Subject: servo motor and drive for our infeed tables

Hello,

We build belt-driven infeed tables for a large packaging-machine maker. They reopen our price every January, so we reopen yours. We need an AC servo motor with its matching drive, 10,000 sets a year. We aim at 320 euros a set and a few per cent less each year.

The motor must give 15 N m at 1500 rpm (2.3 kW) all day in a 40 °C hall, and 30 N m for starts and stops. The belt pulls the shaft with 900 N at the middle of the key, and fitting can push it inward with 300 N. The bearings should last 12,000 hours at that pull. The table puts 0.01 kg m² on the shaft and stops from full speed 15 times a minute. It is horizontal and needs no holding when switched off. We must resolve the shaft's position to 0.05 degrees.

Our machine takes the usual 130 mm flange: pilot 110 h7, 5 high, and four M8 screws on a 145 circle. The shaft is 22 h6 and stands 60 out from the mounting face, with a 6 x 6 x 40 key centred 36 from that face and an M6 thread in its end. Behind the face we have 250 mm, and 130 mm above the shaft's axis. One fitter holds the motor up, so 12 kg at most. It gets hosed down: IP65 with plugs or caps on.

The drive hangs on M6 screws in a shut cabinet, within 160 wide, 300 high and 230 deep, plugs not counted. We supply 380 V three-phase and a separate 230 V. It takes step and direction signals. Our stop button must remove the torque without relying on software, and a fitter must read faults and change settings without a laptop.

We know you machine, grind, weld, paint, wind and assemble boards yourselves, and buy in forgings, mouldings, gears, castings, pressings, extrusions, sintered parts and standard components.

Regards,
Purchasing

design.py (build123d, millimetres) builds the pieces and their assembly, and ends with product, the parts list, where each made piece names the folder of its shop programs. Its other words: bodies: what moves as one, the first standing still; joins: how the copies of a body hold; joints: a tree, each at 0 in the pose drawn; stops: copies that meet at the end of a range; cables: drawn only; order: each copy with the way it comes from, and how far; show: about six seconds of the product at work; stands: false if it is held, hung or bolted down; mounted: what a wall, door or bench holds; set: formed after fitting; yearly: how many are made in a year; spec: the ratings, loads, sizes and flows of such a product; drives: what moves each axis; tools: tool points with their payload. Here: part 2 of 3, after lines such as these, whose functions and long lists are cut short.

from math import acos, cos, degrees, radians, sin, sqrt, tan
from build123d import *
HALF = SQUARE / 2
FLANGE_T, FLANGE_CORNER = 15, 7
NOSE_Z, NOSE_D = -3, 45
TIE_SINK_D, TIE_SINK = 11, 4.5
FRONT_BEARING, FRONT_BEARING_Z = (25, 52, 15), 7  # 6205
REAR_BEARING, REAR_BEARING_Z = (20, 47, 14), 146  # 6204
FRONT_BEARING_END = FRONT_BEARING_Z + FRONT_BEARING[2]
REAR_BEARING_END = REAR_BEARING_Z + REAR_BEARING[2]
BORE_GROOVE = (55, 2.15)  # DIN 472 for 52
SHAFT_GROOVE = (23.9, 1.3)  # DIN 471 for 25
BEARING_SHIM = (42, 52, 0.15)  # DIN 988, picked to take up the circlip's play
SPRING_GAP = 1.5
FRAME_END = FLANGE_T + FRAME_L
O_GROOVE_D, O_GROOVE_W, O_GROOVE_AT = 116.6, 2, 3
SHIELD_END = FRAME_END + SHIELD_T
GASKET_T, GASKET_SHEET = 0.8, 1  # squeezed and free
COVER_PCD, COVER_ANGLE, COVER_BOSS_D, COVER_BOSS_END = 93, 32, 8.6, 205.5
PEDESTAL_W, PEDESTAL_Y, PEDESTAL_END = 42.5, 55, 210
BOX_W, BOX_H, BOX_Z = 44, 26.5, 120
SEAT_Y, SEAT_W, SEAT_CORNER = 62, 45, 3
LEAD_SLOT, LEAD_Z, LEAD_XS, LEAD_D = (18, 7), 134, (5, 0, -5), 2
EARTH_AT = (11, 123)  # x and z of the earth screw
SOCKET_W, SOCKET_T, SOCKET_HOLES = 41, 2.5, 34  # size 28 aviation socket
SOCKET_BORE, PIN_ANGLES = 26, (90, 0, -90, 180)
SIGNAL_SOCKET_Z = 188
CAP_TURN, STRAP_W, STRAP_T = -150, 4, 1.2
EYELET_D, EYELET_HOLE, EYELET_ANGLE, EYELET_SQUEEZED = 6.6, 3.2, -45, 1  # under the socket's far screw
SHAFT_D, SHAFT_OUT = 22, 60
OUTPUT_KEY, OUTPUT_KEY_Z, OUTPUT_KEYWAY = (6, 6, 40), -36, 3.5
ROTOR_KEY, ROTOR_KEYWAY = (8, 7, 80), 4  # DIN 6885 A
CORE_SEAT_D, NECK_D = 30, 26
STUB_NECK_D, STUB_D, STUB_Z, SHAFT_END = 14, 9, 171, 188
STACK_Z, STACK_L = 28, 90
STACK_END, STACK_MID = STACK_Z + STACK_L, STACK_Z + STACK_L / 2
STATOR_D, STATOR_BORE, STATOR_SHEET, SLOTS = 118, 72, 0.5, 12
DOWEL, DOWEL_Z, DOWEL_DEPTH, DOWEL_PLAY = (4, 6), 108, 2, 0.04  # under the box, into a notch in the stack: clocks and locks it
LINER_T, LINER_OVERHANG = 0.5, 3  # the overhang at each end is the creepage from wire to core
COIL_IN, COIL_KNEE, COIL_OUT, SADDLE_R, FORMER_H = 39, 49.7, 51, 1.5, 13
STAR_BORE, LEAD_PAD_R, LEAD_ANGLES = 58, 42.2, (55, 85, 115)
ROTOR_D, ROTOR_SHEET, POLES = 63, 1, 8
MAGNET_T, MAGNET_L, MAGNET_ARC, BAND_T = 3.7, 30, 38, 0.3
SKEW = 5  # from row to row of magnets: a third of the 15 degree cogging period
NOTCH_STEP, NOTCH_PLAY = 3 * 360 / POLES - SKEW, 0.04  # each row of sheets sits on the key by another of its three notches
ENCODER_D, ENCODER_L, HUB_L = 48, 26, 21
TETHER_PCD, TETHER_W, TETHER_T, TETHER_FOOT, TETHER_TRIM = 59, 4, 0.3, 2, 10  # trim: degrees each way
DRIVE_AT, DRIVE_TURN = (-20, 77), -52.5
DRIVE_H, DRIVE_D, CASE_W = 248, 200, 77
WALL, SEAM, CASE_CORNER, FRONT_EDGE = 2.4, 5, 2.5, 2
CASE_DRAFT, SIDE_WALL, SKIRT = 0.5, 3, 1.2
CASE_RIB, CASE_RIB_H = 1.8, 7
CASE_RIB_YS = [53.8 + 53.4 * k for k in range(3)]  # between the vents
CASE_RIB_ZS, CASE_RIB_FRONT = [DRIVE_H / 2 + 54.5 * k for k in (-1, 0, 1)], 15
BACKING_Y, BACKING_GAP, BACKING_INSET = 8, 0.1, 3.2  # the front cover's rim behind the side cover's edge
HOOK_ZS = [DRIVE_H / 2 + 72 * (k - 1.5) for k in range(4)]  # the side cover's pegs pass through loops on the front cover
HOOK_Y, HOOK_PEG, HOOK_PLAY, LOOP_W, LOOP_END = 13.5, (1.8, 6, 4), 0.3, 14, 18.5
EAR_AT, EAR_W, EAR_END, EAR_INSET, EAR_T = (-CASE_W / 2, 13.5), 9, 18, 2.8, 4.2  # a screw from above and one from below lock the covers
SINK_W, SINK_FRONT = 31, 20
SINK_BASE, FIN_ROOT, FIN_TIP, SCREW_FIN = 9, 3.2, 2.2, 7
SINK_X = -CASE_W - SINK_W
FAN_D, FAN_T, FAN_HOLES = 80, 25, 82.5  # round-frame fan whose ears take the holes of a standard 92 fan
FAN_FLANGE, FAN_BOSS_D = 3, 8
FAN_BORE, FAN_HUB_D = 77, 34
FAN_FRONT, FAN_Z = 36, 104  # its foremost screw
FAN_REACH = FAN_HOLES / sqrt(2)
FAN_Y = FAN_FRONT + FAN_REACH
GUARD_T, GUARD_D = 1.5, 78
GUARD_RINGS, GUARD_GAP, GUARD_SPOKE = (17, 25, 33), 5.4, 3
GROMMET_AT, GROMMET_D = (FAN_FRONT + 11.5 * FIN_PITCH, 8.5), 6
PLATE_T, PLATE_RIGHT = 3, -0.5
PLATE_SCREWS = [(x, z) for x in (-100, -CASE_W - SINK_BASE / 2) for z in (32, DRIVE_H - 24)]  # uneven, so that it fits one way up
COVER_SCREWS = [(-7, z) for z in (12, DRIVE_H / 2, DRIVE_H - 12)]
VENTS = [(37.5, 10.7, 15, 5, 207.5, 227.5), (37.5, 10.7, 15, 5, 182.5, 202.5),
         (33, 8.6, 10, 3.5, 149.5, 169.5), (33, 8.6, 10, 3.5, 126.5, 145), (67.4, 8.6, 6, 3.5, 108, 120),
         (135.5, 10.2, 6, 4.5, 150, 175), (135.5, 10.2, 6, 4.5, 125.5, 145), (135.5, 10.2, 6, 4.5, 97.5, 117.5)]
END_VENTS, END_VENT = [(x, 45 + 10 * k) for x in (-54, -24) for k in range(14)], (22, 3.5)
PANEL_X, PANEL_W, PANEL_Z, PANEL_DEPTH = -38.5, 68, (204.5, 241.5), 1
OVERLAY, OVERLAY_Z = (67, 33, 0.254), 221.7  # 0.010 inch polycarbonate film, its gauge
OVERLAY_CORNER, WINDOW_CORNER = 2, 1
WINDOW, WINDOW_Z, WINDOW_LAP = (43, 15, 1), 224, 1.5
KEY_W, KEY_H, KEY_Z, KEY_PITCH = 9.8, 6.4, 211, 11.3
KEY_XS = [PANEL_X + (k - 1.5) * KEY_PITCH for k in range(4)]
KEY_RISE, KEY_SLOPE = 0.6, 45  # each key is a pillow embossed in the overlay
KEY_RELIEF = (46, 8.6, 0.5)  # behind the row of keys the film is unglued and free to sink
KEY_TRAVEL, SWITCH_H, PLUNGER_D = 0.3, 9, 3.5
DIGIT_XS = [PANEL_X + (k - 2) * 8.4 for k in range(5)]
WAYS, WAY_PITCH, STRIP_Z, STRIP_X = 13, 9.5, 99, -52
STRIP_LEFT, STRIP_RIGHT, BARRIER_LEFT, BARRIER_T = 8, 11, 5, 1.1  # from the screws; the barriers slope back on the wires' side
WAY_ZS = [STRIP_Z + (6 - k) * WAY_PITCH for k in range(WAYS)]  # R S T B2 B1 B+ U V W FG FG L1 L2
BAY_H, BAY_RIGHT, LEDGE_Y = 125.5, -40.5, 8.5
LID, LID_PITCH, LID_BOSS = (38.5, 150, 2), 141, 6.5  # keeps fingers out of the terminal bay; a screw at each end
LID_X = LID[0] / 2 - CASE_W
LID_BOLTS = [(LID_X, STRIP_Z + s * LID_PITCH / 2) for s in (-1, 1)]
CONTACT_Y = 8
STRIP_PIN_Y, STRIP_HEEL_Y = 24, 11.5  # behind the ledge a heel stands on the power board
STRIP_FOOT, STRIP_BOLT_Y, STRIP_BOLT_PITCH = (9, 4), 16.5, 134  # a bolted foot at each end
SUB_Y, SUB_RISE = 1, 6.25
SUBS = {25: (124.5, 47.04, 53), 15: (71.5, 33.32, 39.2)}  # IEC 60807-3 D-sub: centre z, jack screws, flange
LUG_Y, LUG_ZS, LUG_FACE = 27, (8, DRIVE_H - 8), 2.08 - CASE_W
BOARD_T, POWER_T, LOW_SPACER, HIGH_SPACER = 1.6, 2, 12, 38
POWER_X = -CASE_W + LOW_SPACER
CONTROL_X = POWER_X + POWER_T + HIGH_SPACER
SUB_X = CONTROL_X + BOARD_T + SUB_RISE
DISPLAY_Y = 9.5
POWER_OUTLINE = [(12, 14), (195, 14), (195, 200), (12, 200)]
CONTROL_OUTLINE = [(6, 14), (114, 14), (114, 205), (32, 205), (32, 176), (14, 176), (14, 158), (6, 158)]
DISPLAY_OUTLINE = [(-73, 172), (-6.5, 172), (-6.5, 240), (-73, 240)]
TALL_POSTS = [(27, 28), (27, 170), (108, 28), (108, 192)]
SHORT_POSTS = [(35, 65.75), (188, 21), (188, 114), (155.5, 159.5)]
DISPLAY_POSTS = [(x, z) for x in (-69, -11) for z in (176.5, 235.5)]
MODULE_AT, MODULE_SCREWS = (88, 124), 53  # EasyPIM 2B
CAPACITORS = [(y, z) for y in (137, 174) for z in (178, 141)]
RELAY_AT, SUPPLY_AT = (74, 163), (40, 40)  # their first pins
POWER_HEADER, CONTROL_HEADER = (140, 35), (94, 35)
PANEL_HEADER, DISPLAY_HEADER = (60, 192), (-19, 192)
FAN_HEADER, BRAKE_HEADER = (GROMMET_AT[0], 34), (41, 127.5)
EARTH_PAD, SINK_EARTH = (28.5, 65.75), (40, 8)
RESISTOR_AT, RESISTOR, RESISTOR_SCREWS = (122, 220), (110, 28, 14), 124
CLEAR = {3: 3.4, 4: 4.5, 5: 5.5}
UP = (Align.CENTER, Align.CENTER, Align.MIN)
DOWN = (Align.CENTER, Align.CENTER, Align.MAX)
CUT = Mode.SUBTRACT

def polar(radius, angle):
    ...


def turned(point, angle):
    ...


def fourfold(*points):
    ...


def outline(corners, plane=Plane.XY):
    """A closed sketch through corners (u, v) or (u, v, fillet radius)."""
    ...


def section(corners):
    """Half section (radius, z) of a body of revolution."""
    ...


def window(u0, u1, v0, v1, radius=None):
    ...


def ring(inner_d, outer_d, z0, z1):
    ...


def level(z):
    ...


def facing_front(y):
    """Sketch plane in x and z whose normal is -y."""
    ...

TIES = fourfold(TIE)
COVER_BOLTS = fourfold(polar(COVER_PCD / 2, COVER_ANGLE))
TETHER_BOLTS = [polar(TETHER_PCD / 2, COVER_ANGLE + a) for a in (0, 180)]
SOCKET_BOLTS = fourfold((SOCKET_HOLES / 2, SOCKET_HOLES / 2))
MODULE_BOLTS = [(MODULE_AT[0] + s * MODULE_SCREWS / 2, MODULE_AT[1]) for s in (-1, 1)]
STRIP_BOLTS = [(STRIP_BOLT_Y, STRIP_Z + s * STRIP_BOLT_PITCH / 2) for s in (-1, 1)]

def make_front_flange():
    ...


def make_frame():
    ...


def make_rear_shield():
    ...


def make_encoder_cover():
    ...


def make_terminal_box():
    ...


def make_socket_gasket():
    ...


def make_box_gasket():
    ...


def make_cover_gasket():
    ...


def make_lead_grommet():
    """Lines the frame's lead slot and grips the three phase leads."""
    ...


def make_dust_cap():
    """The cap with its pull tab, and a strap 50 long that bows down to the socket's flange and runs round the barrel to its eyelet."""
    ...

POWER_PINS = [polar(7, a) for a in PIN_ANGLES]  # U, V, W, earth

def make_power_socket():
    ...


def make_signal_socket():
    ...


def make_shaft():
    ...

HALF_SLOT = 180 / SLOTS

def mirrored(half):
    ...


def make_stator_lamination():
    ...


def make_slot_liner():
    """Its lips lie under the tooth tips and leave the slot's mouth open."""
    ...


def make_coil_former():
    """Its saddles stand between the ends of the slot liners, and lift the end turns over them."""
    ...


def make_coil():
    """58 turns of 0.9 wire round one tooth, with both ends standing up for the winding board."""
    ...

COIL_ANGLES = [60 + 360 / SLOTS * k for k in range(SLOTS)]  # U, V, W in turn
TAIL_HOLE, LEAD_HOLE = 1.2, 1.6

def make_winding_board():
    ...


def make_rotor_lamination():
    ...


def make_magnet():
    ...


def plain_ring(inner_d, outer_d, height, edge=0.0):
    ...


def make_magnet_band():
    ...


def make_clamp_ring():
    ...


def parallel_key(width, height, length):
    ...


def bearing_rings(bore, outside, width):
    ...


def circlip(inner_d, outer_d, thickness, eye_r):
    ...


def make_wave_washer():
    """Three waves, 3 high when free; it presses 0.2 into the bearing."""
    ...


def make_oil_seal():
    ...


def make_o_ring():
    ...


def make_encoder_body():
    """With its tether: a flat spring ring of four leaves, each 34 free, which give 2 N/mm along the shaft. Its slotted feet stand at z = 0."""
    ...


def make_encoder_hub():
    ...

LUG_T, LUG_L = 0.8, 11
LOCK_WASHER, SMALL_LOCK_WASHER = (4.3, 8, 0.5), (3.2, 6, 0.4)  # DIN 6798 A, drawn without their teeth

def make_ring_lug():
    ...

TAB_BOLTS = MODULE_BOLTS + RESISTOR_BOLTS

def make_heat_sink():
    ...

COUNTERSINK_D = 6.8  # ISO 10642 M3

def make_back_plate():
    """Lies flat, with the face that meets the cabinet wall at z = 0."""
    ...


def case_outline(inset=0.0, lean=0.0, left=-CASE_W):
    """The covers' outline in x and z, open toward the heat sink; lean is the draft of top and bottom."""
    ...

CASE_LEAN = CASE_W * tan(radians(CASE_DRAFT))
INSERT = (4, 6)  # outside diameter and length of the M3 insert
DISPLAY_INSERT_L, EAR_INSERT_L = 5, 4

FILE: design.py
EAR_PLACES = [Location((*EAR_AT, 0), (180, 0, 0)), Location((*EAR_AT, DRIVE_H))]  # z points out of the case


def make_side_cover():
    inside = Plane.YZ.offset(-SIDE_WALL)
    with BuildPart() as cover:
        extrude(outline(case_outline(), facing_front(DRIVE_D)), DRIVE_D - SEAM)
        room = [(min(x, -SIDE_WALL), *rest) for x, *rest in case_outline(WALL, CASE_LEAN)]
        extrude(outline(room, facing_front(DRIVE_D)), DRIVE_D, mode=CUT)
        with BuildSketch(Plane.YZ):
            for first, pitch, count, width, low, high in VENTS:
                with Locations(*[(first + k * pitch, (low + high) / 2) for k in range(count)]):
                    Rectangle(width, high - low)
        extrude(amount=-SIDE_WALL, mode=CUT)
        with BuildSketch():
            with Locations(*END_VENTS):
                Rectangle(*END_VENT)
        extrude(amount=DRIVE_H, mode=CUT)
        for y in CASE_RIB_YS:
            extrude(outline(window(y - CASE_RIB / 2, y + CASE_RIB / 2, WALL, DRIVE_H - WALL), inside), -CASE_RIB_H, taper=1)
        for z in CASE_RIB_ZS:
            extrude(outline(window(CASE_RIB_FRONT, DRIVE_D - INSERT[1] - 2, z - CASE_RIB / 2, z + CASE_RIB / 2), inside), -CASE_RIB_H, taper=1)
        with BuildSketch(inside):
            with Locations(*[(HOOK_Y, z) for z in HOOK_ZS]):
                Rectangle(*HOOK_PEG[:2])
        extrude(amount=-HOOK_PEG[2], taper=1)
        chamfer(cover.faces().filter_by(Axis.X).filter_by_position(Axis.X, -SIDE_WALL - HOOK_PEG[2] - 0.1, -SIDE_WALL - HOOK_PEG[2] + 0.1).edges(), 0.5)
        with Locations(*EAR_PLACES):
            Cone(0, COUNTERSINK_D / 2, COUNTERSINK_D / 2, align=DOWN, mode=CUT)
            Cylinder(CLEAR[3] / 2, 2 * WALL, align=DOWN, mode=CUT)
        for x, z in COVER_SCREWS:
            extrude(outline([(-1, z - 4), (-1, z + 4), (x - 4, z + 3.8, 3.5), (x - 4, z - 3.8, 3.5)], facing_front(DRIVE_D)), INSERT[1] + 3.5)
            with Locations(Location((x, DRIVE_D, z), (90, 0, 0))):
                Cylinder(INSERT[0] / 2, INSERT[1] + 1.5, align=UP, mode=CUT)
    return cover.part


def make_front_cover():
    low, high, inner = STRIP_Z - BAY_H / 2, STRIP_Z + BAY_H / 2, WALL - CASE_W
    panel = (PANEL_X - PANEL_W / 2, PANEL_X + PANEL_W / 2, *PANEL_Z)
    with BuildPart() as cover:
        extrude(outline(case_outline(), facing_front(SEAM)), SEAM)
        draft(cover.faces().filter_by(lambda f: abs(f.normal_at().Y) < 0.1 and f.normal_at().X > -0.5), facing_front(SEAM), 1)
        fillet(cover.faces().sort_by(Axis.Y)[0].edges().filter_by(lambda e: e.center().X > 1 - CASE_W), FRONT_EDGE)
        extrude(outline(case_outline(SKIRT, left=inner), facing_front(SEAM)), SEAM - WALL, mode=CUT)
        # left wall, ending in two lugs on the heat sink
        extrude(outline([(-CASE_W, WALL), (inner, WALL), (inner - 0.4, LUG_Y + 5), (-CASE_W, LUG_Y + 5)], level(0.1)), DRIVE_H - 0.2)
        edge = [(0, 0), (SEAM, 0), (SEAM, 2.8), (LUG_Y + 5, 3.3, 2), (LUG_Y + 5, 12.7, 2), (SINK_FRONT, 13)]
        extrude(outline(edge + [(y, DRIVE_H - z, *r) for y, z, *r in edge[::-1]], Plane.YZ), -CASE_W, mode=Mode.INTERSECT)
        with BuildSketch(Plane.YZ.offset(-CASE_W)):
            with Locations(*[(LUG_Y, z) for z in LUG_ZS]):
                Circle(CLEAR[3] / 2)
        extrude(amount=WALL, mode=CUT)
        # rim that backs the side cover, with four loops for its pegs and an ear at top and bottom
        back, right = facing_front(WALL), -SIDE_WALL - BACKING_GAP
        extrude(outline(window(right - CASE_RIB, right, BACKING_INSET + 0.6, DRIVE_H - BACKING_INSET - 0.6), back), WALL - BACKING_Y, taper=CASE_DRAFT)
        for z in HOOK_ZS:
            extrude(outline(window(right - CASE_RIB, right, z - LOOP_W / 2, z + LOOP_W / 2), back), WALL - LOOP_END, taper=CASE_DRAFT)
        with BuildSketch(Plane.YZ):
            with Locations(*[(HOOK_Y, z) for z in HOOK_ZS]):
                Rectangle(HOOK_PEG[0] + HOOK_PLAY, HOOK_PEG[1] + 3 * HOOK_PLAY)
        extrude(amount=right - CASE_RIB, mode=CUT)
        for z, way in ((0, 1), (DRIVE_H, -1)):
            extrude(outline(window(inner - 1, right - 0.6, z + way * BACKING_INSET, z + way * (BACKING_INSET + CASE_RIB)), back),
                    WALL - BACKING_Y, taper=CASE_DRAFT)
            extrude(outline(window(EAR_AT[0] - EAR_W / 2, EAR_AT[0] + EAR_W / 2, z + way * EAR_INSET, z + way * (EAR_INSET + EAR_T)), back),
                    WALL - EAR_END, taper=CASE_DRAFT)
        with Locations(*EAR_PLACES):
            Cylinder(INSERT[0] / 2, EAR_INSET + EAR_T, align=DOWN, mode=CUT)
        # terminal bay with its wiring ledge
        extrude(outline(window(inner - 1, BAY_RIGHT + 2, low - 2, high + 2), facing_front(WALL)), -LEDGE_Y, taper=1)
        extrude(outline(window(-CASE_W - 1, BAY_RIGHT, low, high), facing_front(0)), -LEDGE_Y, taper=1, mode=CUT)
        extrude(outline(window(STRIP_X - STRIP_LEFT - 0.5, BAY_RIGHT - 0.2, low + 0.2, high - 0.2), facing_front(LEDGE_Y)), -WALL, mode=CUT)
        # sunk panel with display window and key holes
        extrude(outline(window(panel[0] - 1, panel[1] + 1, panel[2] - 1, panel[3] + 2.5, 1), facing_front(WALL)), -PANEL_DEPTH)
        extrude(outline(window(*panel, 2), facing_front(0)), -PANEL_DEPTH, mode=CUT)
        with BuildSketch(facing_front(PANEL_DEPTH)):
            with Locations((PANEL_X, WINDOW_Z)):
                Rectangle(WINDOW[0] + 2 * WINDOW_LAP + 0.3, WINDOW[1] + 2 * WINDOW_LAP + 0.3)
        extrude(amount=-WINDOW[2], mode=CUT)
        with BuildSketch(facing_front(PANEL_DEPTH)):
            with Locations((PANEL_X, KEY_Z)):
                Rectangle(*KEY_RELIEF[:2])
        extrude(amount=-KEY_RELIEF[2], mode=CUT)
        with BuildSketch(facing_front(0)):
            with Locations((PANEL_X, WINDOW_Z)):
                Rectangle(*WINDOW[:2])
            with Locations(*[(x, KEY_Z) for x in KEY_XS]):
                SlotOverall(KEY_W, KEY_H)
            for z, _, length in SUBS.values():
                with Locations((SUB_X, z)):
                    RectangleRounded(13.6, length + 0.8, 0.8)
        extrude(amount=-WALL - PANEL_DEPTH, mode=CUT)
        with Locations(*[Location((x, DISPLAY_Y, z), (90, 0, 0)) for x, z in DISPLAY_POSTS]):
            Cone(3.6, 3.75, DISPLAY_Y - WALL, align=UP)
            Cylinder(INSERT[0] / 2, DISPLAY_Y - WALL - PANEL_DEPTH, align=UP, mode=CUT)
        with Locations(*[Location((x, 0, z), (90, 0, 0)) for x, z in LID_BOLTS]):
            Cone(3.6, 3.75, LID_BOSS, align=DOWN)
            Cylinder(INSERT[0] / 2, LID_BOSS - 1.5, align=DOWN, mode=CUT)
    return cover.part


KEY_PLACES = [(x - PANEL_X, KEY_Z - OVERLAY_Z) for x in KEY_XS]
KEY_INSET = OVERLAY[2] * tan(radians(KEY_SLOPE / 2))


def key_pillows(z, inset=0.0):
    with BuildPart() as pillows:
        with BuildSketch(level(z)):
            with Locations(*KEY_PLACES):
                SlotOverall(KEY_W - 2 * inset, KEY_H - 2 * inset)
        extrude(amount=KEY_RISE, taper=90 - KEY_SLOPE)
    return pillows.part


def make_overlay():
    """A closed membrane: a finger flexes one of its four pillows onto the switch behind it."""
    outside, inside = key_pillows(OVERLAY[2]), key_pillows(0, KEY_INSET)
    with BuildPart() as overlay:
        with BuildSketch():
            RectangleRounded(*OVERLAY[:2], OVERLAY_CORNER)
            with Locations((0, WINDOW_Z - OVERLAY_Z)):
                RectangleRounded(*WINDOW[:2], WINDOW_CORNER, mode=CUT)
        extrude(amount=OVERLAY[2])
        add(outside)
        add(inside, mode=CUT)
    return overlay.part


def make_window():
    with BuildPart() as pane:
        with BuildSketch():
            RectangleRounded(WINDOW[0] + 2 * WINDOW_LAP, WINDOW[1] + 2 * WINDOW_LAP, 0.8)
        extrude(amount=WINDOW[2])
    return pane.part


def make_terminal_lid():
    """Lies on the front cover; when pressed it rests on the strip's barriers."""
    with BuildPart() as lid:
        with BuildSketch():
            RectangleRounded(*LID[:2], 2)
            with GridLocations(0, LID_PITCH, 1, 2):
                Circle(CLEAR[3] / 2, mode=CUT)
        extrude(amount=LID[2])
    return lid.part


def make_fan_guard():
    with BuildPart() as guard:
        with BuildSketch():
            Circle(GUARD_D / 2)
            with PolarLocations(FAN_REACH / 2, 4):
                SlotCenterToCenter(FAN_REACH, FAN_BOSS_D)
            with BuildSketch(mode=CUT):
                for radius in GUARD_RINGS[::-1]:
                    Circle(radius + GUARD_GAP / 2)
                    Circle(radius - GUARD_GAP / 2, mode=CUT)
                with PolarLocations(0, 4, 0, 180):
                    Rectangle(GUARD_D, GUARD_SPOKE, mode=CUT)
            with PolarLocations(FAN_REACH, 4):
                Circle(CLEAR[4] / 2, mode=CUT)
        extrude(amount=GUARD_T)
    return guard.part


def make_fan_frame():
    """Each ear's flanks run from its screw boss to a tangent on the ring."""
    ring_r, boss_r = FAN_D / 2, FAN_BOSS_D / 2
    tangent = degrees(acos((ring_r - boss_r) / FAN_REACH))
    x, y = polar(boss_r, tangent)
    ear = outline(mirrored([polar(ring_r, tangent), (FAN_REACH + x, y)]))
    with BuildPart() as fan:
        with BuildSketch(Plane.XY, level(FAN_T - FAN_FLANGE)):
            with PolarLocations(0, 4):
                add(ear)
        extrude(amount=FAN_FLANGE)
        Cylinder(ring_r - 0.2, FAN_T, align=UP)
        with PolarLocations((FAN_REACH + FAN_BORE / 2) / 2, 4):
            Box(FAN_REACH - FAN_BORE / 2, 2, FAN_T, align=UP)
        with PolarLocations(FAN_REACH, 4):
            Cylinder(boss_r, FAN_T, align=UP)
            Hole(CLEAR[4] / 2)
        Hole(FAN_BORE / 2)
        Cylinder(FAN_HUB_D / 2, FAN_FLANGE, align=UP)
        for angle in (45, 135):
            Box(FAN_BORE + 1, 3, FAN_FLANGE, rotation=(0, 0, angle), align=UP)
        Cylinder(FAN_HUB_D / 2 - 3, FAN_T - 5, align=UP)
    return fan.part


def make_fan_impeller():
    hub, low, high = FAN_HUB_D / 2, FAN_FLANGE + 2, FAN_T - 3
    with BuildPart() as impeller:
        with BuildPart(mode=Mode.PRIVATE) as blade:
            loft([outline([(-half, low), (2 - half, low), (half, high), (half - 2, high)], Plane.YZ.offset(x))
                  for x, half in ((hub - 2.5, 6), (FAN_BORE / 2 - 3.5, 12))])
        with PolarLocations(0, 7):
            add(blade.part)
        revolve(section([(hub - 2.9, FAN_FLANGE + 0.1), (hub, FAN_FLANGE + 0.1), (hub, high + 1, 2), (0, high + 1),
                         (0, FAN_T - 4.9), (hub - 2.9, FAN_T - 4.9)]), Axis.Z)
    return impeller.part


# ---- Inside the drive. Board-mounted units stand on z = 0 with their pins below.

def grid(columns, rows, pitch=2.54):
    return [((i - (columns - 1) / 2) * pitch, (j - (rows - 1) / 2) * pitch) for i in range(columns) for j in range(rows)]


def moved_to(at, pins, angle=0):
    return [(at[0] + x, at[1] + y) for x, y in (turned(p, angle) for p in pins)]


MODULE_PINS = [(3.2 * i - 16, 3.2 * j - 24) for i, rows in {  # on the module's 3.2 grid
    0: (0, 1, 4, 5, 6, 9, 10, 11, 14, 15), 1: (0,), 2: (13,), 3: (9, 10, 13), 4: (0,), 5: (12,), 6: (12,),
    7: (0, 9, 14, 15), 10: (*range(11), 14, 15)}.items() for j in rows]
CAPACITOR_PINS, FAN_PINS, BRAKE_PINS = grid(1, 2, 10), grid(2, 1, 2.5), grid(2, 1, 7.92)
RELAY_PINS = [(x, y) for x in (0, 20, 25) for y in (0, 7.5)]
SUPPLY_PINS = [(0, 0), (0, -20.8), (45, -20.8), (45, -12.8)]
DIGIT_PINS = [(2 * x, y) for x, y in grid(2, 5)]
SUB_ROWS, SUB_PITCH = (13.14, 10.3), 2.77  # IEC 60807-3
SUB_LOCK = sum(SUB_ROWS) / 2
STRIP_HOLE, POST_HOLE, ACCESS_HOLE = 2.2, 3.2, 9


def sub_pins(ways):
    return [(x, y) for x, count in zip(SUB_ROWS, (ways // 2 + 1, ways // 2)) for _, y in grid(1, count, SUB_PITCH)]


def board_edge(corners):
    return outline([(*c, 2) for c in corners]).outer_wire()


def bare_board(corners, thickness, holes):
    edge = Face(board_edge(corners))
    with BuildPart() as board:
        with BuildSketch():
            add(edge)
            for d, places in holes:
                with Locations(*places):
                    Circle(d / 2, mode=CUT)
        extrude(amount=thickness)
    return board.part


def make_power_board():
    return bare_board(POWER_OUTLINE, POWER_T, [
        (POST_HOLE, TALL_POSTS + SHORT_POSTS + STRIP_BOLTS), (ACCESS_HOLE, MODULE_BOLTS), (6, moved_to(MODULE_AT, [(0, -11.2)])),
        (2.3, moved_to(MODULE_AT, [(21.25 * x, 25.5 * y) for x, y in grid(2, 2, 2)])), (0.84, moved_to(MODULE_AT, MODULE_PINS)),
        (2, [p for at in CAPACITORS for p in moved_to(at, CAPACITOR_PINS)]), (1.3, moved_to(RELAY_AT, RELAY_PINS)),
        (1.5, moved_to(SUPPLY_AT, SUPPLY_PINS)), (STRIP_HOLE, [(STRIP_PIN_Y, z) for z in WAY_ZS]),
        (1, moved_to(POWER_HEADER, grid(2, 10)) + moved_to(FAN_HEADER, FAN_PINS)), (1.7, moved_to(BRAKE_HEADER, BRAKE_PINS)),
        (LEAD_HOLE, [EARTH_PAD])])


def make_control_board():
    return bare_board(CONTROL_OUTLINE, BOARD_T, [
        (POST_HOLE, TALL_POSTS + [p for z, screws, _ in SUBS.values() for p in moved_to((SUB_Y + SUB_LOCK, z), grid(1, 2, screws))]),
        (1, [p for ways, (z, _, _) in SUBS.items() for p in moved_to((SUB_Y, z), sub_pins(ways))]
         + moved_to(CONTROL_HEADER, grid(2, 10)) + moved_to(PANEL_HEADER, grid(2, 5)))])


def make_display_board():
    return bare_board(DISPLAY_OUTLINE, BOARD_T, [
        (POST_HOLE, DISPLAY_POSTS), (1, moved_to(DISPLAY_HEADER, grid(2, 5))),
        (0.8, [p for x in DIGIT_XS for p in moved_to((x, WINDOW_Z), DIGIT_PINS)])])


def pins(places, d):
    with BuildPart() as legs:
        with Locations(*places):
            Cylinder(d / 2, 3.2, align=DOWN)
    return legs.part


def potted_unit(corners, height, places, d):
    with BuildPart() as unit:
        extrude(outline(corners), height)
        chamfer(unit.faces().sort_by(Axis.Z)[-1].edges(), 0.4)
        add(pins(places, d))
    return unit.part


def make_relay():
    return potted_unit(window(-2.4, 26.6, -2.6, 10.1), 15.7, RELAY_PINS, 1)


def make_supply_module():
    return potted_unit(window(-3.4, 49, -24, 3.2), 24, SUPPLY_PINS, 1)


TAB_T = 1


def make_power_module():
    """Stands on the heat sink; its pins point up through the board."""
    with BuildPart() as module:
        extrude(outline(window(-24, 24, -28.3, 28.3, 3)), LOW_SPACER)
        with BuildSketch():
            SlotCenterToCenter(MODULE_SCREWS, 10)
            with GridLocations(MODULE_SCREWS, 0, 2, 1):
                Circle(CLEAR[4] / 2, mode=CUT)
        extrude(amount=TAB_T)
        with Locations((-MODULE_SCREWS / 2, 0, TAB_T), (MODULE_SCREWS / 2, 0, TAB_T)):
            Cylinder(4.8, LOW_SPACER, align=UP, mode=CUT)
        with Locations((0, 0, LOW_SPACER + 3.2)):
            add(pins(MODULE_PINS, 0.64))
    return module.part


def make_capacitor():
    with BuildPart() as can:
        revolve(section([(0, 0), (17.5, 0, 1), (17.5, 3), (16.7, 4), (17.5, 5), (17.5, 50, 1.5), (0, 50)]), Axis.Z)
        add(pins(CAPACITOR_PINS, 1.6))
    return can.part


def make_braking_resistor():
    length, width, height = RESISTOR
    with BuildPart() as resistor:
        Box(length, width, height, align=UP)
        chamfer(resistor.edges().filter_by(Axis.X).group_by(Axis.Z)[-1], 2)
        Box(RESISTOR_SCREWS + 12, width, TAB_T, align=UP)
        with GridLocations(RESISTOR_SCREWS, 0, 2, 1):
            Hole(CLEAR[4] / 2)
    return resistor.part


def plug(length, width, height):
    with BuildPart() as body:
        Box(length, width, height, align=UP)
        with Locations((0, width / 2)):
            Box(3, 2, height, align=UP)  # key
    return body.part


PLUG_FLOOR = 2
WIDE_PLUG, NARROW_PLUG, FAN_PLUG, BRAKE_PLUG = (30.6, 6.5, 11), (17.9, 6.5, 11), (5.4, 3.8, 8), (9.8, 6.5, 13)


def header(size, places, d):
    with BuildPart() as shroud:
        Box(size[0] + 2, size[1] + 2, size[2] - 2, align=UP)
        with Locations((0, 0, PLUG_FLOOR)):
            add(plug(*size), mode=CUT)
        add(pins(places, d))
    return shroud.part


CONTACT, STRIP_BACK, STRIP_TIP = (8.2, 8.2, 4), 20, 0.5
STRIP_RISE, CLAMP_T = STRIP_X - POWER_X - POWER_T, 0.8
STRIP_PIN = (STRIP_HOLE - 0.2, POWER_T + 1.2)  # the round end that is soldered


def make_strip_contact():
    """In the front's frame (z toward the viewer): a tapped brass block whose leg bends toward the power board and ends in a pin."""
    depth = STRIP_PIN_Y - CONTACT_Y
    with BuildPart() as contact:
        Box(*CONTACT, align=DOWN)
        Hole(2)
        extrude(section([(-3.1, -1), (-3.1, -depth - 0.5), (-STRIP_RISE, -depth - 0.5), (-STRIP_RISE, 0.5 - depth),
                         (-4.1, 0.5 - depth), (-4.1, -1)]), 0.8, both=True)
        with BuildSketch(Plane.YZ.offset(-STRIP_RISE)):
            with Locations((0, -depth)):
                Circle(STRIP_PIN[0] / 2)
        extrude(amount=-STRIP_PIN[1])
    return contact.part


def make_barrier_strip():
    length, depth, height, heel = WAYS * WAY_PITCH + BARRIER_T, STRIP_BACK - CONTACT_Y, CONTACT_Y - STRIP_TIP, CONTACT_Y - STRIP_HEEL_Y
    with BuildPart() as strip:
        extrude(section([(-STRIP_LEFT, 0), (STRIP_RIGHT - 1.5, 0), (STRIP_RIGHT - 1.5, height), (STRIP_RIGHT, height), (STRIP_RIGHT, -depth),
                         (-STRIP_RISE, -depth), (-STRIP_RISE, heel), (-STRIP_LEFT, heel)]), length / 2, both=True)
        with BuildPart(mode=Mode.PRIVATE) as barrier:
            extrude(section([(-STRIP_LEFT, 0), (STRIP_RIGHT, 0), (STRIP_RIGHT, height), (-BARRIER_LEFT, height, 1)]), BARRIER_T / 2, both=True)
        with GridLocations(0, WAY_PITCH, 1, WAYS - 1):
            add(barrier.part)
        with Locations(*[(-STRIP_LEFT, s * WAYS * WAY_PITCH / 2) for s in (-1, 1)]):
            Box(STRIP_LEFT + STRIP_RIGHT, BARRIER_T, height, align=(Align.MIN, Align.CENTER, Align.MIN))
        with GridLocations(0, WAY_PITCH, 1, WAYS):
            Box(*CONTACT, align=DOWN, mode=CUT)
            Cylinder(2.3, depth - 3, align=DOWN, mode=CUT)
            with Locations((-3.6, 0)):
                Box(1, 1.6, depth, align=DOWN, mode=CUT)
        with BuildSketch(Plane.YZ.offset(-STRIP_RISE)):
            with Locations((0, CONTACT_Y - STRIP_BOLT_Y)):
                with GridLocations(STRIP_BOLT_PITCH - 2, 0, 2, 1):
                    RectangleRounded(STRIP_FOOT[0] + 2, STRIP_FOOT[0], 1)
                with GridLocations(STRIP_BOLT_PITCH, 0, 2, 1):
                    Circle(CLEAR[3] / 2, mode=CUT)
        extrude(amount=STRIP_FOOT[1])
    return strip.part


def make_wire_clamp():
    with BuildPart() as clamp:
        with BuildSketch():
            RectangleRounded(9, 8, 0.8)
            Circle(2.1, mode=CUT)
        extrude(amount=CLAMP_T)
    return clamp.part


def d_shape(ways, inset, x):
    half = (SUBS[ways][1] - 7.9) / 2 - inset
    low, high = SUB_RISE - 3.95 + inset, SUB_RISE + 3.95 - inset
    return outline([(1.4 - half, low, 2), (half - 1.4, low, 2), (half, high, 2), (-half, high, 2)], Plane.YZ.offset(x))


SUB_NOSE, SUB_FLANGE, SUB_NUT = 6, 0.8, 5


def sub_shell(ways):
    _, screws, length = SUBS[ways]
    with BuildPart() as shell:
        extrude(outline(window(-length / 2, length / 2, 0, 2 * SUB_RISE, 1), Plane.YZ), SUB_FLANGE)
        extrude(d_shape(ways, 0, 0), -SUB_NOSE)
        extrude(d_shape(ways, 0.5, SUB_FLANGE), -SUB_NOSE - SUB_FLANGE, mode=CUT)
        with Locations(*[Location((0, y, SUB_RISE), (0, 90, 0)) for _, y in grid(1, 2, screws)]):
            Cylinder(2.3, SUB_NUT, align=UP)
            Cylinder(1.42, SUB_NUT, align=UP, mode=CUT)  # 4-40 UNC
    return shell.part


def sub_insert(ways):
    _, screws, length = SUBS[ways]
    with BuildPart() as insert:
        extrude(outline(window(SUB_FLANGE, SUB_ROWS[0] + 1.8, -length / 2, length / 2)), 2.5)
        extrude(outline(window(SUB_FLANGE, SUB_ROWS[0] + 1.8, 3 - screws / 2, screws / 2 - 3)), 2 * SUB_RISE - 1)
        extrude(d_shape(ways, 0.5, SUB_FLANGE), -SUB_NOSE - SUB_FLANGE - 0.2)
        with BuildSketch(Plane.YZ):
            with Locations(*[(y, SUB_RISE + x - SUB_LOCK) for x, y in sub_pins(ways)]):
                Circle(0.6)
        extrude(amount=-SUB_NOSE - 1, mode=CUT)
        add(pins(sub_pins(ways), 0.6))
        add(pins(moved_to((SUB_LOCK, 0), grid(1, 2, screws)), 2.9))
    return insert.part


def make_digit():
    height = 5.1
    with BuildPart() as digit:
        Box(7.6, 12.7, height, align=UP)
        with BuildSketch(level(height)):
            with Locations((-0.6, -4), (0, 0), (0.6, 4)):
                Rectangle(3, 0.8)
            with Locations((-2.4, -2), (1.8, -2), (-1.8, 2), (2.4, 2)):
                Rectangle(0.8, 3.2, rotation=-8)
        extrude(amount=-0.3, mode=CUT)
        add(pins(DIGIT_PINS, 0.5))
    return digit.part


SWITCH_BODY, PLUNGER_Z = 3.5, 2


def make_switch_body():
    with BuildPart() as body:
        Box(6, 6, SWITCH_BODY, align=UP)
        with Locations((0, 0, PLUNGER_Z - KEY_TRAVEL)):
            Cylinder(1.8, SWITCH_BODY, align=UP, mode=CUT)
    return body.part


def make_switch_plunger():
    with BuildPart() as plunger:
        with Locations((0, 0, PLUNGER_Z)):
            Cylinder(PLUNGER_D / 2, SWITCH_H - PLUNGER_Z, align=UP)
    return plunger.part


def make_grommet():
    r = GROMMET_D / 2
    with BuildPart() as grommet:
        revolve(section([(1.5, 1.2), (r + 1.5, 1.2), (r + 1.5, 0), (r + 0.1, 0), (r + 0.1, -SINK_BASE), (r + 0.5, -SINK_BASE),
                         (r - 0.5, -SINK_BASE - 1.5), (1.5, -SINK_BASE - 1.5)]), Axis.Z)
    return grommet.part


# ---- Fasteners

def pan_screw(d, length):
    across, height = {3: (5.6, 2.4), 4: (8, 3.1), 5: (9.5, 3.7)}[d]
    with BuildPart() as screw:
        revolve(section([(0, -length), (0.38 * d, -length), (d / 2, 0.12 * d - length), (d / 2, 0), (across / 2, 0),
                         (across / 2, height, height / 2), (0, height)]), Axis.Z)
        with BuildSketch(level(height)):
            Rectangle(d, d / 4.5)
            Rectangle(d / 4.5, d)
        extrude(amount=-0.55 * height, mode=CUT)
    return screw.part


def cap_screw(d, length):
    across, key = {4: (7, 3), 5: (8.5, 4)}[d]
    with BuildPart() as screw:
        revolve(section([(0, -length), (0.38 * d, -length), (d / 2, 0.12 * d - length), (d / 2, 0), (across / 2, 0),
                         (across / 2, d, d / 10), (0, d)]), Axis.Z)
        with BuildSketch(level(d)):
            RegularPolygon(key / 2, 6, major_radius=False)
        extrude(amount=-0.55 * d, mode=CUT)
    return screw.part


def make_countersunk_screw():
    with BuildPart() as screw:
        revolve(section([(0, -8), (1.2, -8), (1.5, -7.7), (1.5, -1.86), (3.36, 0), (0, 0)]), Axis.Z)
        with BuildSketch():
            RegularPolygon(1, 6, major_radius=False)
        extrude(amount=-1.3, mode=CUT)
    return screw.part


def make_lock_nut():
    with BuildPart() as nut:
        with BuildSketch():
            RegularPolygon(2.75, 6, major_radius=False)
        extrude(amount=2.4)
        Cylinder(2.6, 4, align=UP)
        Hole(1.5)
    return nut.part


def dowel_pin(d, length):
    with BuildPart() as pin:
        Cylinder(d / 2, length, align=UP)
        chamfer(pin.edges().filter_by(GeomType.CIRCLE), d / 10)
    return pin.part


LOW_POST, HIGH_POST, JACK = (3, 5.5, LOW_SPACER, 5, 8), (3, 5.5, HIGH_SPACER, 7, 8), (2.84, 4.75, 6, 4.5, 4.5)


def hex_spacer(d, across, length, stud, socket):
    with BuildPart() as spacer:
        with BuildSketch():
            RegularPolygon(across / 2, 6, major_radius=False)
        extrude(amount=length)
        Cylinder(d / 2, stud, align=DOWN)
        with Locations((0, 0, length)):
            Cylinder(d / 2, socket, align=DOWN, mode=CUT)
    return spacer.part


def threaded_insert(length):
    with BuildPart() as insert:
        revolve(ring(3, INSERT[0], -length, 0), Axis.Z)
    return insert.part


# ---- Assembly

MOTOR = Plane((0, 0, HALF), (0, 1, 0), (1, 0, 0)).location
DRIVE = Location((*DRIVE_AT, 0), (0, 0, DRIVE_TURN))
SQUEEZED = Pos(0, 0, (GASKET_T - GASKET_SHEET) / 2)
FLIP, QUARTER = Rot(180, 0, 0), Rot(0, 0, 90)
STATOR_SHEETS, ROTOR_SHEETS, MAGNET_ROWS = round(STACK_L / STATOR_SHEET), STACK_L // ROTOR_SHEET, STACK_L // MAGNET_L
SHEET_TURNS = [(1 - k * ROTOR_SHEET // MAGNET_L) * NOTCH_STEP for k in range(ROTOR_SHEETS)]
MAGNET_ANGLES = [(k + 0.5) * 360 / POLES + (row - 1) * SKEW for row in range(MAGNET_ROWS) for k in range(POLES)]


def axial(z, at=(0, 0), angle=0):
    return MOTOR * Location((*at, z), (0, 0, angle))


def on_top(y, z, x=0):
    return MOTOR * Location((x, y, z), (-90, 0, 0))


def sideways(x, at=(0, 0)):
    return DRIVE * Plane.YZ.offset(x).location * Pos(*at)


def frontal(y, at=(0, 0)):
    return DRIVE * facing_front(y).location * Pos(*at)


POWER_SOCKET_Y, SIGNAL_SOCKET_Y = SEAT_Y + BOX_H + 2 * GASKET_T, PEDESTAL_Y + GASKET_T
SOCKETS = [on_top(POWER_SOCKET_Y, BOX_Z), on_top(SIGNAL_SOCKET_Y, SIGNAL_SOCKET_Z)]
SOCKET_SCREWS = [Pos(*at, SOCKET_T + lift) for at, lift in zip(SOCKET_BOLTS, (0, 0, 0, EYELET_SQUEEZED))]
EARTHS = [on_top(SEAT_Y, EARTH_AT[1], EARTH_AT[0]), sideways(-CASE_W, SINK_EARTH) * Rot(0, 0, -90)]
ENCODER = axial(SHIELD_END, angle=COVER_ANGLE)
FAN = DRIVE * Location((SINK_X, FAN_Y, FAN_Z), (0, -90, 0))
POWER_TOP, CONTROL_TOP = POWER_X + POWER_T, CONTROL_X + BOARD_T
WIDE_HEADERS = [sideways(POWER_TOP, POWER_HEADER) * QUARTER, sideways(CONTROL_TOP, CONTROL_HEADER) * QUARTER]
NARROW_HEADERS = [sideways(CONTROL_TOP, PANEL_HEADER) * QUARTER, frontal(DISPLAY_Y + BOARD_T, DISPLAY_HEADER) * QUARTER * FLIP]
PLUGGED = Pos(0, 0, PLUG_FLOOR)
WAY_PLACES = [frontal(CONTACT_Y, (STRIP_X, z)) for z in WAY_ZS]
SUB_PLACES = {ways: sideways(CONTROL_TOP, (SUB_Y, z)) for ways, (z, _, _) in SUBS.items()}

if __name__ == "__main__":
    stator_lamination, rotor_lamination, magnet = make_stator_lamination(), make_rotor_lamination(), make_magnet()
    liner, former, coil = make_slot_liner(), make_coil_former(), make_coil()
    front_inner, front_outer = bearing_rings(*FRONT_BEARING)
    rear_inner, rear_outer = bearing_rings(*REAR_BEARING)
    o_ring, socket_gasket, dust_cap = make_o_ring(), make_socket_gasket(), make_dust_cap()
    capacitor, contact, clamp, digit = make_capacitor(), make_strip_contact(), make_wire_clamp(), make_digit()
    switch_body, plunger = make_switch_body(), make_switch_plunger()
    wide_header, narrow_header = header(WIDE_PLUG, grid(10, 2), 0.7), header(NARROW_PLUG, grid(5, 2), 0.7)
    wide_plug, narrow_plug = plug(*WIDE_PLUG), plug(*NARROW_PLUG)
    low_post, high_post, jack = hex_spacer(*LOW_POST), hex_spacer(*HIGH_POST), hex_spacer(*JACK)
    countersunk, insert, short_insert = make_countersunk_screw(), threaded_insert(INSERT[1]), threaded_insert(DISPLAY_INSERT_L)
    ear_insert, lock_nut = threaded_insert(EAR_INSERT_L), make_lock_nut()
    lug, lock_washer, small_lock_washer = make_ring_lug(), plain_ring(*LOCK_WASHER), plain_ring(*SMALL_LOCK_WASHER)
    pan = {size: pan_screw(*size) for size in ((5, 20), (4, 35), (4, 6), (3, 35), (3, 12), (3, 10), (3, 8), (3, 6))}
    cap = {size: cap_screw(*size) for size in ((5, 25), (4, 45), (4, 12))}

    assembly = Compound(children=[
        MOTOR * make_frame(),  # Frame-1
        MOTOR * make_front_flange(),  # Front flange-1
        MOTOR * make_rear_shield(),  # Rear shield-1
        MOTOR * make_encoder_cover(),  # Encoder cover-1
        axial(SHIELD_END) * SQUEEZED * make_cover_gasket(),  # Cover gasket-1
        *[axial(z) * o_ring for z in (FLANGE_T + O_GROOVE_AT, FRAME_END - O_GROOVE_AT)],  # O-ring
        *[axial(TIE_SINK, at) * FLIP * pan[5, 20] for at in TIES],  # Flange screw
        *[axial(SHIELD_END, at) * cap[5, 25] for at in TIES],  # Shield screw
        *[axial(COVER_BOSS_END, at) * cap[4, 45] for at in COVER_BOLTS],  # Encoder cover screw
        *[axial(STACK_Z + k * STATOR_SHEET) * stator_lamination for k in range(STATOR_SHEETS)],  # Stator lamination
        on_top(STATOR_D / 2 - DOWEL_DEPTH, DOWEL_Z) * dowel_pin(*DOWEL),  # Stator dowel-1
        *[axial(STACK_Z - LINER_OVERHANG, angle=a + HALF_SLOT) * liner for a in COIL_ANGLES],  # Slot liner
        *[place * former for place in (axial(STACK_Z) * FLIP, axial(STACK_END))],  # Coil former
        *[axial(STACK_MID, angle=a) * coil for a in COIL_ANGLES],  # Stator coil
        axial(STACK_END + FORMER_H) * make_winding_board(),  # Winding board-1
        MOTOR * make_shaft(),  # Shaft-1
        axial(OUTPUT_KEY_Z, (SHAFT_D / 2 - OUTPUT_KEYWAY, 0)) * parallel_key(*OUTPUT_KEY),  # Output key-1
        axial(STACK_MID, (CORE_SEAT_D / 2 - ROTOR_KEYWAY, 0)) * parallel_key(*ROTOR_KEY),  # Rotor key-1
        *[axial(STACK_Z + k * ROTOR_SHEET, angle=a) * rotor_lamination for k, a in enumerate(SHEET_TURNS)],  # Rotor lamination
        axial(STACK_END) * make_clamp_ring(),  # Clamp ring-1
        *[axial(STACK_Z + k // POLES * MAGNET_L, angle=a) * magnet for k, a in enumerate(MAGNET_ANGLES)],  # Rotor magnet
        axial(STACK_Z) * make_magnet_band(),  # Magnet band-1
        axial(FRONT_BEARING_Z) * front_inner,  # Front bearing inner ring-1
        axial(FRONT_BEARING_Z) * front_outer,  # Front bearing outer ring-1
        axial(REAR_BEARING_Z) * rear_inner,  # Rear bearing inner ring-1
        axial(REAR_BEARING_Z) * rear_outer,  # Rear bearing outer ring-1
        axial(FRONT_BEARING_END) * plain_ring(*BEARING_SHIM),  # Bearing shim-1

        axial(FRONT_BEARING_END + BEARING_SHIM[2]) * circlip(47, BORE_GROOVE[0], 2, 22),  # Bore circlip-1
        axial(FRONT_BEARING_Z) * FLIP * circlip(SHAFT_GROOVE[0], 29.5, 1.2, 14),  # Shaft circlip-1
        axial(REAR_BEARING_END + SPRING_GAP) * FLIP * make_wave_washer(),  # Wave washer-1
        axial(NOSE_Z) * make_oil_seal(),  # Oil seal-1
        ENCODER * make_encoder_body(),  # Encoder body-1
        axial(STUB_Z) * make_encoder_hub(),  # Encoder hub-1
        axial(STUB_Z + HUB_L) * lock_washer,  # Hub lock washer-1
        axial(STUB_Z + HUB_L + LOCK_WASHER[2]) * cap[4, 12],  # Hub screw-1
        *[axial(SHIELD_END + TETHER_FOOT, at) * small_lock_washer for at in TETHER_BOLTS],  # Tether lock washer
        *[axial(SHIELD_END + TETHER_FOOT + SMALL_LOCK_WASHER[2], at) * pan[3, 8] for at in TETHER_BOLTS],  # Tether screw
        on_top(SEAT_Y, LEAD_Z) * make_lead_grommet(),  # Lead grommet-1
        on_top(SEAT_Y, BOX_Z) * SQUEEZED * make_box_gasket(),  # Box gasket-1
        on_top(SEAT_Y + GASKET_T, BOX_Z) * make_terminal_box(),  # Terminal box-1
        *[place * lug for place in EARTHS],  # Earth lug
        *[place * Pos(0, 0, LUG_T) * lock_washer for place in EARTHS],  # Earth lock washer
        *[place * Pos(0, 0, LUG_T + LOCK_WASHER[2]) * pan[4, 6] for place in EARTHS],  # Earth screw
        *[place * Pos(0, 0, -GASKET_T) * SQUEEZED * socket_gasket for place in SOCKETS],  # Socket gasket
        SOCKETS[0] * make_power_socket(),  # Power socket-1
        SOCKETS[1] * make_signal_socket(),  # Signal socket-1
        *[SOCKETS[0] * place * pan[3, 35] for place in SOCKET_SCREWS],  # Box screw
        *[SOCKETS[1] * place * pan[3, 10] for place in SOCKET_SCREWS],  # Socket screw
        *[place * Location((0, 0, SOCKET_T), (0, 0, CAP_TURN)) * dust_cap for place in SOCKETS],  # Dust cap

        DRIVE * make_heat_sink(),  # Heat sink-1
        DRIVE * make_front_cover(),  # Front cover-1
        DRIVE * make_side_cover(),  # Side cover-1
        frontal(DRIVE_D + PLATE_T) * make_back_plate(),  # Back plate-1
        *[frontal(DRIVE_D, at) * FLIP * insert for at in COVER_SCREWS],  # Insert
        *[frontal(DRIVE_D + PLATE_T - 0.04, at) * FLIP * countersunk for at in PLATE_SCREWS + COVER_SCREWS],  # Plate screw
        *[DRIVE * place * Pos(0, 0, -EAR_INSET - 0.1) * ear_insert for place in EAR_PLACES],  # Ear insert
        *[DRIVE * place * Pos(0, 0, -0.04) * countersunk for place in EAR_PLACES],  # Ear screw
        *[sideways(LUG_FACE, (LUG_Y, z)) * pan[3, 8] for z in LUG_ZS],  # Lug screw
        FAN * make_fan_frame(),  # Fan frame-1
        FAN * make_fan_impeller(),  # Fan impeller-1
        FAN * Pos(0, 0, FAN_T) * make_fan_guard(),  # Fan guard-1
        *[FAN * Pos(*at, FAN_T + GUARD_T) * pan[4, 35] for at in fourfold((FAN_REACH, 0))],  # Fan screw
        sideways(-CASE_W, GROMMET_AT) * make_grommet(),  # Grommet-1
        sideways(-CASE_W, MODULE_AT) * make_power_module(),  # Power module-1
        sideways(-CASE_W, RESISTOR_AT) * make_braking_resistor(),  # Braking resistor-1
        *[sideways(TAB_T - CASE_W, at) * lock_washer for at in TAB_BOLTS],  # Tab lock washer
        *[sideways(TAB_T + LOCK_WASHER[2] - CASE_W, at) * pan[4, 6] for at in TAB_BOLTS],  # Tab screw
        *[sideways(-CASE_W, at) * low_post for at in TALL_POSTS + SHORT_POSTS],  # Short spacer
        *[sideways(POWER_TOP, at) * high_post for at in TALL_POSTS],  # Long spacer
        *[sideways(x, at) * pan[3, 6] for x, posts in ((POWER_TOP, SHORT_POSTS), (CONTROL_TOP, TALL_POSTS)) for at in posts],  # Board screw
        sideways(POWER_X) * make_power_board(),  # Power board-1
        *[sideways(POWER_TOP, at) * capacitor for at in CAPACITORS],  # Link capacitor
        sideways(POWER_TOP, RELAY_AT) * make_relay(),  # Charging relay-1
        sideways(POWER_TOP, SUPPLY_AT) * make_supply_module(),  # Supply module-1
        frontal(CONTACT_Y, (STRIP_X, STRIP_Z)) * make_barrier_strip(),  # Barrier strip-1
        *[sideways(POWER_TOP + STRIP_FOOT[1], at) * pan[3, 12] for at in STRIP_BOLTS],  # Strip screw
        *[sideways(POWER_X, at) * FLIP * lock_nut for at in STRIP_BOLTS],  # Strip nut
        *[place * contact for place in WAY_PLACES],  # Strip contact
        *[place * clamp for place in WAY_PLACES],  # Wire clamp
        *[place * Pos(0, 0, CLAMP_T) * pan[4, 6] for place in WAY_PLACES],  # Terminal screw
        sideways(POWER_TOP, FAN_HEADER) * header(FAN_PLUG, FAN_PINS, 0.7),  # Fan header-1
        sideways(POWER_TOP, FAN_HEADER) * PLUGGED * plug(*FAN_PLUG),  # Fan plug-1
        sideways(POWER_TOP, BRAKE_HEADER) * header(BRAKE_PLUG, BRAKE_PINS, 1.3),  # Resistor header-1
        sideways(POWER_TOP, BRAKE_HEADER) * PLUGGED * plug(*BRAKE_PLUG),  # Resistor plug-1
        *[place * wide_header for place in WIDE_HEADERS],  # Wide header
        *[place * PLUGGED * wide_plug for place in WIDE_HEADERS],  # Wide plug
        sideways(CONTROL_X) * make_control_board(),  # Control board-1
        SUB_PLACES[25] * sub_shell(25),  # Command socket shell-1
        SUB_PLACES[25] * sub_insert(25),  # Command socket-1
        SUB_PLACES[15] * sub_shell(15),  # Feedback socket shell-1
        SUB_PLACES[15] * sub_insert(15),  # Feedback socket-1
        *[frontal(SUB_Y, at) * jack for z, screws, _ in SUBS.values() for at in moved_to((SUB_X, z), grid(1, 2, screws))],  # Jack post
        *[place * narrow_header for place in NARROW_HEADERS],  # Narrow header
        *[place * PLUGGED * narrow_plug for place in NARROW_HEADERS],  # Narrow plug
        frontal(DISPLAY_Y + BOARD_T) * make_display_board(),  # Display board-1
        *[frontal(DISPLAY_Y + BOARD_T, at) * FLIP * pan[3, 6] for at in DISPLAY_POSTS],  # Display screw
        *[frontal(DISPLAY_Y, at) * FLIP * short_insert for at in DISPLAY_POSTS],  # Display insert
        *[frontal(DISPLAY_Y, (x, WINDOW_Z)) * digit for x in DIGIT_XS],  # Digit
        *[frontal(DISPLAY_Y, (x, KEY_Z)) * switch_body for x in KEY_XS],  # Switch body
        *[frontal(DISPLAY_Y, (x, KEY_Z)) * plunger for x in KEY_XS],  # Switch plunger
        frontal(PANEL_DEPTH + WINDOW[2], (PANEL_X, WINDOW_Z)) * make_window(),  # Window-1
        frontal(PANEL_DEPTH, (PANEL_X, OVERLAY_Z)) * make_overlay(),  # Overlay-1
        frontal(0, (LID_X, STRIP_Z)) * make_terminal_lid(),  # Terminal lid-1
        *[frontal(0.1, at) * ear_insert for at in LID_BOLTS],  # Lid insert
        *[frontal(-LID[2], at) * pan[3, 6] for at in LID_BOLTS],  # Lid screw
    ])


# ---- Product

def spot(place, *at):
    return [round(v, 3) for v in (place * Pos(*at)).position]


def heading(place, *way):
    return [round(v, 6) for v in ((place * Pos(*way)).position - place.position).normalized()]


def copies(name, last, first=1):
    return [f"{name}-{k}" for k in range(first, last + 1)]


def made(folder, material, finish, **more):
    return {"folder": folder, "material": material, "finish": finish, **more}


def unit(name, material, finish, grams, **more):
    return {"bought": name, "material": material, "finish": finish, "grams": grams, **more}


def thread(male, d, pitch, start, end):
    return {"male": male, "d": d, "pitch": pitch, "from": list(start), "to": list(end)}


def post_threads(size, pitch):
    d, _, length, stud, socket = size
    return [thread(True, d, pitch, (0, 0, 0), (0, 0, -stud)), thread(False, d, pitch, (0, 0, length), (0, 0, length - socket))]


def sub_threads(ways):
    return [thread(False, JACK[0], 0.635, (0, y, SUB_RISE), (SUB_NUT, y, SUB_RISE)) for _, y in grid(1, 2, SUBS[ways][1])]


def put(names, way=None, travel=0):
    names = [names] if isinstance(names, str) else names
    return {"put": names, "from": way, "travel": travel} if way else {"put": names}


def cable(d, colour, place, *points):
    return {"d": d, "finish": f"{colour} plastic", "through": [["frame", spot(place, *at), heading(place, *way)] for at, way in points]}


FORE, AFT, ABOVE, BELOW = [-1, 0, 0], [1, 0, 0], [0, 0, 1], [0, 0, -1]
RIGHT, LEFT, FRONT, BACK = (heading(DRIVE, *way) for way in ((1, 0, 0), (-1, 0, 0), (0, -1, 0), (0, 1, 0)))
PX, MX, PY, MY, PZ, MZ = (1, 0, 0), (-1, 0, 0), (0, 1, 0), (0, -1, 0), (0, 0, 1), (0, 0, -1)
KEYS = ("mode", "up", "down", "set")
BLACK, GREY = "#141417 paint", "#4b4c57 plastic"
STRIP = "barrier terminal strip 13-way 9.5 mm right-angle with mounting feet, 600 V 30 A"
ENCODER_NAME = "incremental encoder 48 mm 2500 lines with UVW tracks, 9 mm D-bore hollow shaft, slotted ring tether, fixed 14-core lead, 5 V 0.7 W"
FAN_NAME = "axial fan with brushless motor, 80 mm round frame, 25 deep, with four ears, 12 V 3 W"
SWITCH = "tactile switch 6 x 6 x 9, 12 V 50 mA"


def service_loop(k, radius, end, top, bottom):
    """From the power socket's pin k down, and round inside the box at this radius to the angle end."""
    start, (x, y) = PIN_ANGLES[k] + 105, POWER_PINS[k]
    count, fall = int((end - start) // 90) + 1, (bottom - top) / radians(end - start) / radius
    angles = [start + (end - start) * j / count for j in range(count + 1)]
    return [((x, POWER_SOCKET_Y - 6, BOX_Z - y), MY), ((x - y, POWER_SOCKET_Y - 13, BOX_Z - y - x), (-y, 0, -x)),
            *[((u, top + (bottom - top) * j / count, BOX_Z - v), (-v / radius, fall, -u / radius))
              for j, (u, v) in enumerate(polar(radius, a) for a in angles)]]


def phase_lead(colour, loop, slot_x, angle):
    x, y = polar(LEAD_PAD_R, angle)
    pad_z, slant = STACK_END + FORMER_H + BOARD_T, Vector(x - slot_x, y - 52).normalized()
    return cable(LEAD_D, colour, MOTOR, *loop,
                 ((slot_x, SEAT_Y + 2, LEAD_Z), MY), ((slot_x, SEAT_Y - 5, LEAD_Z), MY),
                 ((x - 6.5 * slant.X, y - 6.5 * slant.Y, pad_z + 6.5), tuple(slant)), ((x, y, pad_z), MZ))


LOOPS = [service_loop(*loop) for loop in ((0, 15.5, 235, 78, 76), (1, 15, 240, 79, 72), (2, 15.5, 125, 79, 75), (3, 15.5, 465, 78, 73))]
RIBBON_RISE = PLUG_FLOOR + WIDE_PLUG[2] - 2
RIBBON_OUT = WIDE_PLUG[1] / 2
GAP_X = SINK_X + 8
